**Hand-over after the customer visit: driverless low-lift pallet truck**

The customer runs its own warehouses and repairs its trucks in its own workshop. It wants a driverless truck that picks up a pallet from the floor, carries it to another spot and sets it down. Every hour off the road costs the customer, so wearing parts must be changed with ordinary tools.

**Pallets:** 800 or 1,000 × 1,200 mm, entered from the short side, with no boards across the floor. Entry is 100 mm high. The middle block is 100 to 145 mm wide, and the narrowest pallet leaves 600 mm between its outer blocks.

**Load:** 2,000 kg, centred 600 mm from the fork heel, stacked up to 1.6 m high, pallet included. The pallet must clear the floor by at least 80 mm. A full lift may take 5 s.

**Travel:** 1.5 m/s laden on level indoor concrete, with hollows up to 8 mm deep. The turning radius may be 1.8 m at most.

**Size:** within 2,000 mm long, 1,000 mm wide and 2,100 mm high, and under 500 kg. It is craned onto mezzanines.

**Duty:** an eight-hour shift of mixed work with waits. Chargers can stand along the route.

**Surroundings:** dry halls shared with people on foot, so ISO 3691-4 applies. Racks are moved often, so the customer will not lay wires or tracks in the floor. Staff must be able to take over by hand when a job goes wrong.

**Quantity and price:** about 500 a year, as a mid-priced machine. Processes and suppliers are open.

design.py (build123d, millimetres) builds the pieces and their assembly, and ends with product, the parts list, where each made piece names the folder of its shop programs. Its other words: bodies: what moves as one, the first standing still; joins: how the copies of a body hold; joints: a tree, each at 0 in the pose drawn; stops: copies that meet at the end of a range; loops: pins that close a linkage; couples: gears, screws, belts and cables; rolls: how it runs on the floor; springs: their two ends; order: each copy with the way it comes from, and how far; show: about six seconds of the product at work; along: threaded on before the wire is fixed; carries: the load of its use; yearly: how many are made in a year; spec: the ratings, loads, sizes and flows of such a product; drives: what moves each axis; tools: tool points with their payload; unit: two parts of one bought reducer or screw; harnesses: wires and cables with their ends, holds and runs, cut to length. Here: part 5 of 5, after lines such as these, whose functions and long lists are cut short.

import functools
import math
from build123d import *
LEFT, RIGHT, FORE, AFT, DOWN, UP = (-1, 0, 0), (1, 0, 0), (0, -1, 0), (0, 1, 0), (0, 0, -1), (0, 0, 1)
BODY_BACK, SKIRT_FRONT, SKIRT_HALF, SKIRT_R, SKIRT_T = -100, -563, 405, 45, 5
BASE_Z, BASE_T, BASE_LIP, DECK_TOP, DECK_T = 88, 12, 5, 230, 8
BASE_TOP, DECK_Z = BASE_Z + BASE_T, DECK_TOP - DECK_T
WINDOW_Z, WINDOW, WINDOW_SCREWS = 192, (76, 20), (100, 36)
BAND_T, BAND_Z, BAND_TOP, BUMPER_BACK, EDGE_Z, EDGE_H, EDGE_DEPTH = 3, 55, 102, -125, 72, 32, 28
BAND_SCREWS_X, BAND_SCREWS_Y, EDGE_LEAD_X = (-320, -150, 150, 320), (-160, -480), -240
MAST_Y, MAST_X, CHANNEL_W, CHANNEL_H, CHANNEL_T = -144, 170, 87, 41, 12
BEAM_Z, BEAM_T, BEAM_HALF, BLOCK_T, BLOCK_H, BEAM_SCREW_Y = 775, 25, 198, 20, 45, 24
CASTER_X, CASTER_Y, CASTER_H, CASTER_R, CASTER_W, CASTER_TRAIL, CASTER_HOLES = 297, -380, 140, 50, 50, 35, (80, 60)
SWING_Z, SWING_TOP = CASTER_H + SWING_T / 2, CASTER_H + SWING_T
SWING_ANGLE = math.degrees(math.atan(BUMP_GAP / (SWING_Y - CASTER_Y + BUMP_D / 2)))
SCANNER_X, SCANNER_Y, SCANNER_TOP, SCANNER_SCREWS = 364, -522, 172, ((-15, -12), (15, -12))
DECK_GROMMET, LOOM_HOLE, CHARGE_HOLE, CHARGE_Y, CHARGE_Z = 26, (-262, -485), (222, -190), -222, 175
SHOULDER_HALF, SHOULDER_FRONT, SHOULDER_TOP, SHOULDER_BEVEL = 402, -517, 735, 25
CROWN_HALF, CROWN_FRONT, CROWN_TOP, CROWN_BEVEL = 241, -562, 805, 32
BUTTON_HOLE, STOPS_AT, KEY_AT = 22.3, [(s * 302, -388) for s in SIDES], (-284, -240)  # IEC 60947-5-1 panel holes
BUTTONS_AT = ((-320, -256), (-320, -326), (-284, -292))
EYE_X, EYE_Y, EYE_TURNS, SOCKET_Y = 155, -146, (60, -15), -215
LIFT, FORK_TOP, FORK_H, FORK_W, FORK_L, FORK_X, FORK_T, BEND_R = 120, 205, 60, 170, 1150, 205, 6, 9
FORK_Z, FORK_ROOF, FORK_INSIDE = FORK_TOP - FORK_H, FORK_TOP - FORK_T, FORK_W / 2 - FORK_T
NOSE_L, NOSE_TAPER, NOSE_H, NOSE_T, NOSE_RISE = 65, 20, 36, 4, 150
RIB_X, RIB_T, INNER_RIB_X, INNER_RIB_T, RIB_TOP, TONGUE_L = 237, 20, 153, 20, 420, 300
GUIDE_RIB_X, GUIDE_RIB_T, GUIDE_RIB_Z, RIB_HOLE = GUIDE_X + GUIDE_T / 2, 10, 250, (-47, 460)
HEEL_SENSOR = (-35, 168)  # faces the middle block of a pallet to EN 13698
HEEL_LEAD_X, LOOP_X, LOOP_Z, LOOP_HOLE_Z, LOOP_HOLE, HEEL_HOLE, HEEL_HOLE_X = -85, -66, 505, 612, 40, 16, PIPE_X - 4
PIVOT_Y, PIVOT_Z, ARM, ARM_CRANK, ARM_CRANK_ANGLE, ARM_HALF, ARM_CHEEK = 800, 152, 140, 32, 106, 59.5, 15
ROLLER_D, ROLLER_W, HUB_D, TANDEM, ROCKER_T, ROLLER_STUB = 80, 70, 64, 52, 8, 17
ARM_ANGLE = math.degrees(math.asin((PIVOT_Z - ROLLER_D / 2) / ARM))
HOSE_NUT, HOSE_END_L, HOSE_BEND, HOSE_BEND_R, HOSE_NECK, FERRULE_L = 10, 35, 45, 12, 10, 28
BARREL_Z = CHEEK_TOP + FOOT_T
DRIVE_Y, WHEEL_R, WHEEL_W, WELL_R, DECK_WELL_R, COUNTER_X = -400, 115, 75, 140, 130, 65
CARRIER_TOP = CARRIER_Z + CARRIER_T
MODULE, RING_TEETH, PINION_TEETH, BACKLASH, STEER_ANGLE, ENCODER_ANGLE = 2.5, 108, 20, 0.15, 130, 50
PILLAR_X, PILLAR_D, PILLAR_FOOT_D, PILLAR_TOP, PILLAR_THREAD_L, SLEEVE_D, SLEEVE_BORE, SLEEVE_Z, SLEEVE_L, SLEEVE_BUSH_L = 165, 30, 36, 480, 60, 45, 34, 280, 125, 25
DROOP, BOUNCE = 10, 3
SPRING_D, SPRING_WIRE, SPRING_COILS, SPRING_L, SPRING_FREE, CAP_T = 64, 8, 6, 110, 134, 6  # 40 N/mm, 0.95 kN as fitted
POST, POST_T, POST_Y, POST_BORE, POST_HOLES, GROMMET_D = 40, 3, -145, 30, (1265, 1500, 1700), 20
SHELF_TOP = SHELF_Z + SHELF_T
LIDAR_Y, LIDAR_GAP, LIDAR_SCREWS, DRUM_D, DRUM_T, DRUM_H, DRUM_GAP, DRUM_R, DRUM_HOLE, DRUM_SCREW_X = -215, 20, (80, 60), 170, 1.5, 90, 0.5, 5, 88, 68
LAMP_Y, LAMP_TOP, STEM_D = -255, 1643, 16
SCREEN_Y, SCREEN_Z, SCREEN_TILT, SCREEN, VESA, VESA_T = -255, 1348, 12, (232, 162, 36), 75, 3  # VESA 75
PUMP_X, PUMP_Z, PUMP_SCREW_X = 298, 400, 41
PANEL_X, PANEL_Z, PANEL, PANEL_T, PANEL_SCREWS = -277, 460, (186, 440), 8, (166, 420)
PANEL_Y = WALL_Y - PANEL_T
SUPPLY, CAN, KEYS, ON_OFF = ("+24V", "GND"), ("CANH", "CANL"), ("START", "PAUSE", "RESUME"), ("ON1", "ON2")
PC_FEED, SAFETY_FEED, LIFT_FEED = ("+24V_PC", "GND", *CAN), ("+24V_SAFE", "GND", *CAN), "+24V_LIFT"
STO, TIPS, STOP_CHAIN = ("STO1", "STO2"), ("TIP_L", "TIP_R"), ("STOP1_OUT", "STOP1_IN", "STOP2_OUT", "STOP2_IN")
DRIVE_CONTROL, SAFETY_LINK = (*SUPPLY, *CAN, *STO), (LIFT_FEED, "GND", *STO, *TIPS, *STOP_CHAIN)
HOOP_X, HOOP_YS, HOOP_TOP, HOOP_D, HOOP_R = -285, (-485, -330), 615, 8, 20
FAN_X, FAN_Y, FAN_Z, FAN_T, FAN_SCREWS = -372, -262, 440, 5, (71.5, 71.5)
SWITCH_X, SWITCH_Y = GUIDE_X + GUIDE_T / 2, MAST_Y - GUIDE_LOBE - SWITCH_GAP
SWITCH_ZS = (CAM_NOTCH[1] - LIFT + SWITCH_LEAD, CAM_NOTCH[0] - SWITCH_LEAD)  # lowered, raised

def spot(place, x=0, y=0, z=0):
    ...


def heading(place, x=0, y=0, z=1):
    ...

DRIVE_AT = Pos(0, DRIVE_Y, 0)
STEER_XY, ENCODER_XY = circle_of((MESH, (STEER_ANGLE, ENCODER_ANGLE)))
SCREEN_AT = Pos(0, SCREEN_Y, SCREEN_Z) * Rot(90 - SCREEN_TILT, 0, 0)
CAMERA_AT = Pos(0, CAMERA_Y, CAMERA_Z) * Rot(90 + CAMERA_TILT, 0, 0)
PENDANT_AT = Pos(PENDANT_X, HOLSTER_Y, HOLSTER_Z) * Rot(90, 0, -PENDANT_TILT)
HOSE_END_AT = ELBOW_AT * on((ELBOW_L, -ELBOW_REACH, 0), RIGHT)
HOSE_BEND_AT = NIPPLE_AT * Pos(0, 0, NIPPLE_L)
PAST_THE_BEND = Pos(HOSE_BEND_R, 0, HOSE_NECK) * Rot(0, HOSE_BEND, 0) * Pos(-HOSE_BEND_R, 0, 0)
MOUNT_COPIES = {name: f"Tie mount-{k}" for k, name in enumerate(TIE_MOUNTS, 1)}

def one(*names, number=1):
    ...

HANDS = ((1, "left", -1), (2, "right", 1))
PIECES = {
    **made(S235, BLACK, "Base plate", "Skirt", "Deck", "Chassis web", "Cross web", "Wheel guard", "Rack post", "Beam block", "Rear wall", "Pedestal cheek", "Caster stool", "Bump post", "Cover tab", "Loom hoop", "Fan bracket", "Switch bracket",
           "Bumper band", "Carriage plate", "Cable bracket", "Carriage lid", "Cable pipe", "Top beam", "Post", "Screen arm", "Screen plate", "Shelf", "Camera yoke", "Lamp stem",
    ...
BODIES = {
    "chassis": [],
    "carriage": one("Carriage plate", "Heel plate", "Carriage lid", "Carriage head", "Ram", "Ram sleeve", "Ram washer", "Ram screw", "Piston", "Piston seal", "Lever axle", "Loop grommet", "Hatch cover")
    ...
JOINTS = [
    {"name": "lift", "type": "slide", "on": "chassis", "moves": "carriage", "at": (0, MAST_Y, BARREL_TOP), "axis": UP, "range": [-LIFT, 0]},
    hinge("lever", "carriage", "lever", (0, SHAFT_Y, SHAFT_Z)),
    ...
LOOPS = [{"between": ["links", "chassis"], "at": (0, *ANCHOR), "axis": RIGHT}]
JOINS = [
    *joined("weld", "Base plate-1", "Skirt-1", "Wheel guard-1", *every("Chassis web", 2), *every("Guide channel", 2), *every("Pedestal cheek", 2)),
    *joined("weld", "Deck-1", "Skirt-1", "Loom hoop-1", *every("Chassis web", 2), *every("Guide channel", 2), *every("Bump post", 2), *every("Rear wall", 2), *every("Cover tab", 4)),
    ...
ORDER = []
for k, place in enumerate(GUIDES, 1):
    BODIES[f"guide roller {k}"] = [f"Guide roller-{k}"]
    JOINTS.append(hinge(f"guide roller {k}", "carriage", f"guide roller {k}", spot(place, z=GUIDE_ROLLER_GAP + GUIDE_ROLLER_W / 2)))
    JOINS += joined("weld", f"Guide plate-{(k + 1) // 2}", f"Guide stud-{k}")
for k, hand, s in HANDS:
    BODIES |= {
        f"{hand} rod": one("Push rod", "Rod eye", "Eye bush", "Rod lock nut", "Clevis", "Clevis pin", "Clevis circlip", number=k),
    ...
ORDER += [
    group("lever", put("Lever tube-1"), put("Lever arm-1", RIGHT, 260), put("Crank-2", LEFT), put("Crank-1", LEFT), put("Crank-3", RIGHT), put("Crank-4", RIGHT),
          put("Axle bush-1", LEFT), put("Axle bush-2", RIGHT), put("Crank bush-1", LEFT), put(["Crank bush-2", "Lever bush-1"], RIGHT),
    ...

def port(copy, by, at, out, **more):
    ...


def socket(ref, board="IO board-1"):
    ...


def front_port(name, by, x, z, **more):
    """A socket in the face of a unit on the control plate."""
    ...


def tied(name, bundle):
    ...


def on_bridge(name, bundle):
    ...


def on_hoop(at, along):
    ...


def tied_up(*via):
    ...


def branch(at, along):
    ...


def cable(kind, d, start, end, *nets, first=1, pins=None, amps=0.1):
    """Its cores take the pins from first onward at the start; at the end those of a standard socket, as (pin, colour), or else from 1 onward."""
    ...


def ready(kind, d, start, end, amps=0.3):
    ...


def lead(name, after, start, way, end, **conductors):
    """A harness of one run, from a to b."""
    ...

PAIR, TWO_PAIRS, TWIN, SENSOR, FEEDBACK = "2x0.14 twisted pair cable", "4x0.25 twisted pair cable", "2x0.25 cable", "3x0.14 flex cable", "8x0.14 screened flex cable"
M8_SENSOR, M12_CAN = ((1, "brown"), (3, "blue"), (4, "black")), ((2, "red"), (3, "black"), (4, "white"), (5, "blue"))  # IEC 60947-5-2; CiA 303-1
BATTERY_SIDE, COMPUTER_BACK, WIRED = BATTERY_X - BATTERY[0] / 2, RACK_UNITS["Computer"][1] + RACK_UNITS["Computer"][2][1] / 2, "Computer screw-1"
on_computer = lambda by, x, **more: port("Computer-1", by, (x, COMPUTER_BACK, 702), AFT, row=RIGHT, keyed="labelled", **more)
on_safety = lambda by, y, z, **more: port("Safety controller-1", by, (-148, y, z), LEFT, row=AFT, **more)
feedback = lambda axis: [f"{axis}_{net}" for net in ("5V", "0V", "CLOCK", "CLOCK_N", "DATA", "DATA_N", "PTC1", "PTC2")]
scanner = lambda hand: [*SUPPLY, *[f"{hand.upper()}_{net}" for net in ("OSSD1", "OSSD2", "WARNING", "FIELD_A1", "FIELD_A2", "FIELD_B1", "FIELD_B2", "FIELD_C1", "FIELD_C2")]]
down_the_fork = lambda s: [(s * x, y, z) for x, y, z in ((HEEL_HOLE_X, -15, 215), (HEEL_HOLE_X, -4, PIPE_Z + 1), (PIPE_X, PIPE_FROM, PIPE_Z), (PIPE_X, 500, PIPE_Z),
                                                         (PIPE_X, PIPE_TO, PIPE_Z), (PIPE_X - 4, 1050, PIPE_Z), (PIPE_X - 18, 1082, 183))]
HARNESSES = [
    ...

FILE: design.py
    {"name": "Brake and speed", "after": WIRED,
     "ends": {"brake": port("Brake-1", "lead", (-66, DRIVE_Y, 580), LEFT), "motor": port("Traction motor-1", "lead", (-100, DRIVE_Y, 541), LEFT),
              "output": on_safety("Micro-Fit 2x1", -450, 700), "monitor": on_safety("Micro-Fit 2x4", -462, 682)},
     "holds": {"hoop": on_hoop((HOOP_X + 9, -400, HOOP_TOP), FORE)},
     "runs": [["brake", 265, (-170, -375, 585), (-245, -350, 605), "hoop", 200, (-255, -450, 670), "output"], ["motor", 250, (-175, -372, 560), (-240, -345, 595), "hoop", 190, (-245, -462, 660), "monitor"]],
     "cables": [cable("2x0.5 flex cable", 4.5, "output", "brake", "BRAKE+", "BRAKE-", amps=1.1),
                cable("6x0.14 screened flex cable", 5, "monitor", "motor", "SPEED_5V", "SPEED_0V", "SIN", "SIN_N", "COS", "COS_N")]},
    lead("Steering phases", WIRED, port("Steering motor-1", "lead", spot(DRIVE_AT, STEER_XY[0] - 30, STEER_XY[1], 470), LEFT, row=AFT, pitch=3.5), [200, (-190, -260, 440), (-210, -220, 385)],
         front_port("Steering drive", "MR60", 60, -20), wires=[[f"S_{phase}", f"a.{k}", f"b.{k}", "1.5 mm2 silicone black", 9] for k, phase in enumerate("UVW", 1)]),
    lead("Steering motor encoder", WIRED, port("Steering motor-1", "lead", spot(DRIVE_AT, STEER_XY[0] - 30, STEER_XY[1], 515), LEFT), [235, (-205, -268, 490), (-232, -232, 428)],
         front_port("Steering drive", "Micro-Fit 2x4", 45, 20), cables=[cable(FEEDBACK, 5.4, "a", "b", *feedback("S"))]),
    lead("Lift hose", "Hose bend-1", port("Hose bend-1", "fitting", spot(HOSE_BEND_AT * PAST_THE_BEND, z=FERRULE_L), heading(HOSE_BEND_AT * PAST_THE_BEND)), [144],
         port("Cylinder foot-1", "fitting", spot(HOSE_END_AT, z=HOSE_END_L), heading(HOSE_END_AT), drawn="Hose end-1"), cables=[{"kind": "wire-braid hydraulic hose 12x6", "d": 12, "from": "a", "to": "b"}]),
    {"name": "Drive control", "after": WIRED,
     "ends": {"io": socket("J5"), "traction": front_port("Traction drive", "JST XH 6", 0, 27, keyed="by length"), "steering": front_port("Steering drive", "JST XH 6", 0, 20, keyed="by length"),
              "aux": socket("J8"), "remote": front_port("Converter", "JST XH 2", -15, -14), "fan": port("Fan-1", "lead", (FAN_X + 15, FAN_Y + 40, FAN_Z + 20), AFT)},
     "holds": {"fork": branch((PANEL_X, -200, 485), DOWN)},
     "runs": [["io", 90, "fork", 185, (PANEL_X, -220, 380), "traction"], ["fork", 95, "steering"], ["aux", 95, "fork", 130, (-320, -190, 440), "fan"], ["fork", 58, "remote"]],
     "cables": [*[cable("6x0.25 twisted pair cable", 5.6, "io", end, *DRIVE_CONTROL, first=first, amps=0.3) for end, first in (("traction", 1), ("steering", 7))],
                cable(PAIR, 3.2, "aux", "fan", "+24V", "FAN"), cable(PAIR, 3.2, "aux", "remote", *ON_OFF, first=3)]},
    {"name": "Lift control", "after": WIRED,
     "ends": {"io": socket("J3"), "start": port("Power pack-1", "lead", (PUMP_X - 70, PANEL_Y - 58, PUMP_Z + 190), UP), "valve": port("Power pack-1", "lead", (PUMP_X - 85, PANEL_Y - 35, PUMP_Z + 18), UP),
              "down": port("Lift switch-1", "lead", (SWITCH_X, SWITCH_Y - 40, SWITCH_ZS[0]), FORE), "up": port("Lift switch-2", "lead", (SWITCH_X, SWITCH_Y - 40, SWITCH_ZS[1]), FORE),
              "encoder": port("Steering encoder-1", "M12 5", spot(DRIVE_AT, *ENCODER_XY, CARRIER_TOP + 50), UP), "battery": port("Battery-1", "M12 5", (BATTERY_SIDE, -300, 560), LEFT, keyed="by length")},
     "holds": {"left": on_bridge("signal left", 11), "right": on_bridge("signal right", 11), "mast": tied("switches", 8)},
     "runs": [tied_up("io", 165, (-215, -195, 615), "left", 220, "right", 180, (135, -203, 615), "mast"), ["right", 195, (190, -200, 640), "start"], ["right", 290, (125, -245, 610), "encoder"],
              ["right", 170, (130, -260, 600), "battery"], ["mast", 130, (128, -236, 455), "down"], ["mast", 170, (142, -218, 440), (134, -238, 400), "up"], ["mast", 150, (190, -192, 468), "valve"]],
     "cables": [cable(TWIN, 3.6, "io", "start", LIFT_FEED, "PUMP", amps=0.5), cable(TWIN, 3.6, "io", "valve", LIFT_FEED, "VALVE", first=3, amps=0.8),
                cable(SENSOR, 3.5, "io", "down", *SUPPLY, "LOWERED", first=5), cable(SENSOR, 3.5, "io", "up", *SUPPLY, "RAISED", first=8),
                cable(TWO_PAIRS, 4.6, "io", "encoder", *SUPPLY, *CAN, first=11, pins=M12_CAN), cable(PAIR, 3.2, "io", "battery", *CAN, first=15, pins=M12_CAN[2:])]},
    {"name": "Carriage", "after": WIRED,
     "ends": {"io": socket("J4") | {"fitted_in_place": True}, "heel": port("Photocell-3", "lead", (HEEL_SENSOR[0], -41, HEEL_SENSOR[1]), FORE),
              **{f"{hand} tip": port(f"Photocell-{k}", "M8 3", (s * FORK_X, FORK_L - 41, FORK_ROOF - NOSE_H / 2), FORE, exit=(s, 0, 0), fitted_in_place=True, keyed="by length") for k, hand, s in HANDS}},
     "holds": {"foot": tied("loop foot", 7.5), "top": tied("loop top", 7.5), "box": tied("box", 7.5), "pallet": tied("pallet", 3.5),
               **{name: tied(name, 3.5) for name in ("left side", "right side", "left heel", "right heel")}},
     "runs": [["io", 260, (-205, -203, 555), (-120, -205, 570), "foot", 270, (LOOP_X, -150, 428), "top", 210, (LOOP_X, -89, 612), (LOOP_X, -50, 590), "box"],
              ["box", 180, "pallet", 210, (HEEL_LEAD_X, -80, 210), (HEEL_SENSOR[0] - 15, -70, 172), "heel"],
              *[["box", length, (s * GUIDE_RIB_X, *RIB_HOLE), (s * RIB_X, -22, RIB_HOLE[1]), f"{hand} side", 132, f"{hand} heel", 1290, *down_the_fork(s), f"{hand} tip"] for (_, hand, s), length in zip(HANDS, (285, 415))]],
     "cables": [cable(SENSOR, 3.5, "io", end, *SUPPLY, net, first=1 + 3 * k, pins=M8_SENSOR) for k, (end, net) in enumerate(zip(("heel", "left tip", "right tip"), ("PALLET", *TIPS)))]},
    {"name": "Rack", "after": WIRED,
     "ends": {"io": socket("J6"), "computer": port("Computer-1", "Micro-Fit 2x2", (-98, -365, 685), LEFT, row=AFT), "safety": port("Safety controller-1", "pluggable 3.81 4", (-135, -438, 680), AFT, row=RIGHT),
              "io link": socket("J7"), "link": port("Safety controller-1", "Micro-Fit 2x5", (-135, -438, 698), AFT, row=RIGHT)},
     "holds": {"rack": on_bridge("rack", 13)},
     "runs": [["io", 210, (-222, -195, 670), (-185, -240, 700), "rack", 105, "computer"], ["rack", 140, "safety"], ["io link", 245, (-262, -190, 665), (-195, -240, 705), "rack", 145, "link"]],
     "cables": [cable("4x0.5 twisted pair cable", 5.7, "io", "computer", *PC_FEED, amps=3.3), cable("4x0.5 twisted pair cable", 5.7, "io", "safety", *SAFETY_FEED, first=5, amps=2.7),
                cable("10x0.25 cable", 6.4, "io link", "link", *SAFETY_LINK, amps=0.8)]},
    lead("Wireless", WIRED, port("Computer-1", "RJ45", (15, -425, 682), FORE, row=RIGHT), [75], port("Wireless client-1", "RJ45", (82, -495, 680), LEFT, row=AFT), cables=[ready("Cat6", 4.5, "a", "b")]),
    lead("Sounder", WIRED, port("Computer-1", "JST XH 2", (98, -415, 690), RIGHT, row=AFT), [80, (135, -425, 686)], port("Speaker-1", "lead", (155, -397, 682), FORE), cables=[cable(TWIN, 3.6, "a", "b", "SOUND+", "SOUND-")]),
    {"name": "Safety", "after": WIRED,
     "ends": {"safety": on_safety("Micro-Fit 2x12", -492, 706, fitted_in_place=True), "relays": on_safety("Micro-Fit 2x3", -492, 684),
              "computer": port("Computer-1", "USB-C", (-98, -400, 712), LEFT, row=AFT), "camera": port("Low camera-1", "USB-C", (-57, -547, WINDOW_Z), LEFT, row=UP),
              "coil": port("Contactor-1", "JST XH 4", (-226, -458, 275), FORE, row=RIGHT), "precharge": port("Precharge relay-1", "JST XH 2", (-348, -459, 252), FORE, row=RIGHT),
              "edge": port("Contact edge-1", "lead", (EDGE_LEAD_X, SKIRT_FRONT - BASE_LIP - BAND_T, EDGE_Z), AFT),
              **{hand: port(f"Corner scanner-{k}", "M12 12", (s * (SCANNER_X - 25), SCANNER_Y, SCANNER_TOP - 18), (-s, 0, 0)) for k, hand, s in HANDS}},
     "holds": {"high": on_hoop((HOOP_X + 11.5, HOOP_YS[0], 570), DOWN), "low": on_hoop((HOOP_X + 11.5, HOOP_YS[0], 340), DOWN), "under": branch((*LOOM_HOLE, 208), DOWN),
               "near": tied("skirt left", 5.8), "far": tied("skirt right", 5.8)},
     "runs": [tied_up("safety", 220, (-245, -490, 680), "high", 240, "low", 140, "under"), ["relays", 195, (-235, -490, 662), "high"], ["high", 305, (-265, -470, 680), (-195, -410, 718), "computer"],
              ["low", 115, (-245, -495, 290), "coil"], ["low", 155, (-305, -495, 275), (-340, -490, 256), "precharge"],
              ["under", 85, "left"], ["under", 185, (EDGE_LEAD_X, SCANNER_Y, BASE_TOP), "edge"], ["under", 230, (-235, -515, 172), (-192, -532, 180), "camera"],
              ["under", 245, (-240, -512, 155), (-192, -532, 151), "near", 165, "far", 230, (192, -532, 151), "right"]],
     "cables": [cable("4x0.25 cable", 4.6, "relays", "coil", "COIL+", "COIL-", "MIRROR_OUT", "MIRROR_IN", amps=0.3), cable(TWIN, 3.6, "relays", "precharge", "PRECHARGE+", "PRECHARGE-", first=5),
                cable(TWIN, 3.6, "safety", "edge", "EDGE1", "EDGE2"), ready("USB cable", 4, "computer", "camera", 0.6),
                *[cable("12x0.14 cable", 5.8, "safety", hand, *scanner(hand), first=first) for hand, first in (("left", 3), ("right", 14))]]},
    {"name": "Post", "after": "Beam screw-1",
     "ends": {"lidar": port("Navigation lidar-1", "M12 8", (0, LIDAR_Y + 66, SHELF_TOP + LIDAR_GAP + 46), DOWN),
              "camera": port("Depth camera-1", "lead", spot(CAMERA_AT, 35, -8, -20), heading(CAMERA_AT, z=-1)), "lamp": port("Arc lamp-1", "M8 3", (0, LAMP_Y + 35, LAMP_TOP - 55), AFT, exit=DOWN),
              "data": port("Screen-1", "RJ45", spot(SCREEN_AT, 45, -SCREEN[1] / 2, 18), heading(SCREEN_AT, 0, -1, 0), row=RIGHT),
              "power": port("Screen-1", "pluggable 3.81 2", spot(SCREEN_AT, -15, -SCREEN[1] / 2, 18), heading(SCREEN_AT, 0, -1, 0), row=RIGHT),
              **{f"pc {end}": on_computer(by, x, fitted_in_place=True) for end, by, x in (("lidar", "RJ45", -75), ("camera", "RJ45", -50), ("data", "RJ45", -25), ("power", "Micro-Fit 2x1", 0), ("lamp", "JST XH 2", 25))}},
     "holds": {**{name: branch((0, POST_Y + 4, z - 55), DOWN) for name, z in zip(("third", "second", "first"), POST_HOLES)},
               "foot": {"by": "Cable bushing-1", "at": (0, POST_Y, BEAM_Z + BEAM_T / 2), "along": DOWN}},
     "runs": [tied_up("lidar", 130, "first", 210, "second", 245, "third", 420, "foot"), ["camera", 225, (32, -255, 1715), (8, -195, 1708), (0, -165, POST_HOLES[2]), "first"],
              ["lamp", 165, (0, -198, 1530), (0, -165, POST_HOLES[1]), "second"],
              ["data", 260, (20, -290, 1222), (-8, -245, 1228), (3, -190, 1260), (3, -165, POST_HOLES[0]), "third"],
              ["power", 260, (-20, -272, 1212), (-18, -220, 1230), (-4, -188, 1260), (-3, -165, POST_HOLES[0]), "third"],
              *[["foot", length, f"pc {end}"] for end, length in (("lidar", 210), ("camera", 200), ("data", 190), ("power", 200), ("lamp", 210))]],
     "cables": [*[ready("Cat6", 4.5, f"pc {end}", end) for end in ("lidar", "camera", "data")],
                cable(TWIN, 4, "pc power", "power", *SUPPLY, amps=0.35), cable(TWIN, 4, "pc lamp", "lamp", "ARC_LAMP", "GND", pins=M8_SENSOR, amps=0.4)]},
    # The cover is wired on the bench and has one plug, at its rear edge. That plug lies in the open, and the slack reaches, with the cover drawn 150 forward.
    {"name": "Cover", "after": MOUNT_COPIES["crown front"],
     "ends": {"io": socket("J2"), "arches": socket("J1", "Lamp board-1"), "power": port("Selector-1", "JST XH 2", (*KEY_AT, SHOULDER_TOP - 32), DOWN, row=RIGHT, keyed="labelled"),
              **{net: port(f"Push button-{k + 1}", "JST XH 2", (*BUTTONS_AT[k], SHOULDER_TOP - 32), DOWN, row=RIGHT, keyed="labelled") for k, net in enumerate(KEYS)},
              **{f"{hand} stop": port(f"Stop button-{k}", "JST XH 4", (*STOPS_AT[k - 1], SHOULDER_TOP - 35), DOWN, row=RIGHT) for k, hand, _ in HANDS},
              "pendant": port("Pendant socket-1", "JST XH 4", (0, SOCKET_Y, CROWN_TOP - 18), DOWN, row=RIGHT)},
     "holds": {name: tied(name, bundle) for name, bundle in (("cover rear", 9.5), ("cover keys", 8), ("cover corner", 8), ("cover right", 4), ("crown left", 7), ("crown right", 4), ("crown rear", 4.6), ("crown front", 3.5))},
     "runs": [{"via": ["io", 280, (-328, -215, 622), (-345, -250, 650), (-356, -205, 672), (-356, -185, 700), "cover rear"], "cover": "braid"},
              tied_up("cover rear", 115, "cover keys", 155, (-340, -425, 721), "cover corner", 160, (-215, -440, 735), "crown left", 305, "crown right", 145, (212, -440, 738),
                      "cover right", 115, (300, -430, 705), (302, -405, 682), "right stop"),
              *[["cover rear", length, net] for net, length in zip(("power", *KEYS), (95, 60, 120, 115))], ["cover keys", 90, "left stop"],
              ["crown left", 250, (-30, -405, 792), "crown rear", 110, (0, -240, 762), "pendant"], ["cover corner", 190, (-205, -470, 722), (-184, -530, 715), "crown front", 100, (-172, -545, 615), "arches"]],
     "wires": [*[wire for k, net in enumerate(KEYS) for wire in (["+24V", f"io.{2 * k + 3}", f"{net}.1", "AWG22 red", 0.01], [net, f"io.{2 * k + 4}", f"{net}.2", "AWG22 white", 0.01])],
               *[[net, f"io.{k}", f"power.{k}", "AWG22 orange", 0.01] for k, net in enumerate(ON_OFF, 1)],
               *[[net, f"io.{9 + k}", f"arches.{1 + k}", f"AWG22 {colour}", 0.05] for k, (net, colour) in enumerate((("+24V", "red"), ("ARCH_L", "blue"), ("ARCH_R", "green")))],
               *[[net, start, end, "AWG22 yellow", 0.01] for net, start, end in (
                   ("STOP1_OUT", "io.16", "left stop.1"), ("STOP1_MID", "left stop.2", "right stop.1"), ("STOP1_IN", "right stop.2", "io.17"),
                   ("STOP2_OUT", "io.18", "left stop.3"), ("STOP2_MID", "left stop.4", "right stop.3"), ("STOP2_IN", "right stop.4", "io.19"))]],
     "cables": [cable(TWO_PAIRS, 4.6, "io", "pendant", *SUPPLY, *CAN, first=12)]},
    lead("Pendant cord", "Pendant plug-1", port("Pendant boot-1", "lead", spot(PENDANT_AT, -10, -225, 14), heading(PENDANT_AT, 0, -1, 0)),
         [830, (30, -243, 935), (120, -258, 868), (225, -278, 815), (290, -268, 772), (290, -205, 775), (215, -200, 825), (70, -210, 905), (20, -215, 910)],
         port("Pendant socket-1", "M17 8", (0, SOCKET_Y, CROWN_TOP + 61), UP, drawn="Pendant plug-1"), cables=[cable(TWO_PAIRS, 6, "a", "b", *SUPPLY, *CAN)]),
]


def lift_to(height):
    level = math.degrees(math.asin((PIVOT_Z + height - ROLLER_D / 2) / ARM)) - ARM_ANGLE
    return {"move": {"lift": height, "left rocker": level, "right rocker": level}, "seconds": 0.2, "steady": True}


product = {
    "name": "Driverless pallet truck",
    "yearly": 500,
    "pieces": PIECES,
    "bodies": BODIES,
    "joins": JOINS,
    "joints": JOINTS,
    "loops": LOOPS,
    "stops": [{"joint": "lift", "at": 0, "between": ["Piston-1", "Gland-1"]},
              {"joint": "lift", "at": -LIFT, "between": ["Piston-1", "Cylinder foot-1"]},
              {"joint": "suspension", "at": -DROOP, "between": ["Guide sleeve-1", "Pillar-1"]},
              {"joint": "suspension", "at": BOUNCE, "between": ["Guide sleeve-1", "Spring cap-1"]},
              *[{"joint": f"{hand} caster arm", "at": at, "between": one("Caster arm", stop, number=k)} for k, hand, _ in HANDS for at, stop in ((0, "Caster stop screw"), (SWING_ANGLE, "Bump post"))]],

    "couples": [{"follows": "steering pinion", "drive": "steering", "ratio": -RING_TEETH / PINION_TEETH, "between": ["Steering pinion-1", "Slewing gear-1"]},
                {"follows": "encoder pinion", "drive": "steering", "ratio": -RING_TEETH / PINION_TEETH, "between": ["Encoder pinion-1", "Slewing gear-1"]},
                {"follows": "countershaft", "drive": "traction", "ratio": 6, "between": ["Countershaft-1", "Wheel shaft-1"], "unit": True},
                {"follows": "traction rotor", "drive": "countershaft", "ratio": -4, "between": ["Input pinion-1", "Countershaft-1"], "unit": True}],  # steering adds its angle to the rotor's
    "springs": [{"copy": f"Drive spring-{k}", "from": ["carrier", (s * PILLAR_X, DRIVE_Y, CARRIER_TOP)], "to": ["chassis", (s * PILLAR_X, DRIVE_Y, CARRIER_TOP + SPRING_L)]} for k, _, s in HANDS]
    + [{"copy": f"Caster spring-{k}", "from": [f"{hand} caster arm", (s * CASTER_X, CASTER_Y, SWING_TOP)], "to": ["chassis", (s * CASTER_X, CASTER_Y, DECK_Z)]} for k, hand, s in HANDS],
    "rolls": {"along": FORE, "driven_by": "traction",
              "wheels": [["traction", "Drive wheel-1"], *[[f"{hand} caster wheel", f"Caster wheel-{k}"] for k, hand, _ in HANDS], *[[f"roller {r}", f"Roller tread-{r}"] for r in (1, 2, 3, 4)]]},
    "drives": [{"joint": "traction", "by": ["Traction motor-1", "Traction rotor-1"], "rated": 105, "peak": 260, "speed": 750, "brake": True, "with": "steering"},  # 4.8 Nm x 24; 1.5 m/s
               {"joint": "steering", "by": ["Steering motor-1", "Steering shaft-1"], "rated": 145, "peak": 300, "speed": 90},  # 1.27 Nm x 25 x 5.4
               {"joint": "lift", "by": ["Cylinder barrel-1", "Piston-1"], "rated": 25500, "peak": 29600, "speed": 30, "brake": True}],  # 82 and 95 bar; its brake is the pack's check valve
    "tools": [{"on": "Fork-1", "at": (0, 600, FORK_TOP), "payload_kg": 2000}],
    "carries": [{"on": ["Fork-1", "Fork-2"], "newtons": 19620}],
    "harnesses": HARNESSES,
    "order": ORDER,
    "show": [*[lift_to(-LIFT * k / 6) for k in range(1, 7)],
             {"move": {"traction": -400}, "seconds": 1.2},
             *[lift_to(-LIFT * k / 6) for k in range(5, -1, -1)],
             {"move": {"traction": 0}, "seconds": 1.2},
             {"move": {"steering": 90}, "seconds": 1},
             {"move": {"steering": 0}, "seconds": 1}],
    "spec": {"size": [882, 1749, 1898], "grams": 420000,  # an estimate
             "volts": 48, "run_hours": 8,  # 2.2 kWh at a shift's mean of 275 W, waits included; the skirt plate tops it up in harder work
             "loads": [{"in": "Cylinder barrel-1", "bar": 95}],
             "flows": [{"of": "hydraulic oil", "bar": 95, "in": spot(HOSE_END_AT, z=-4), "out": (0, MAST_Y, BARREL_Z + 10), "bore": 4}]},
}
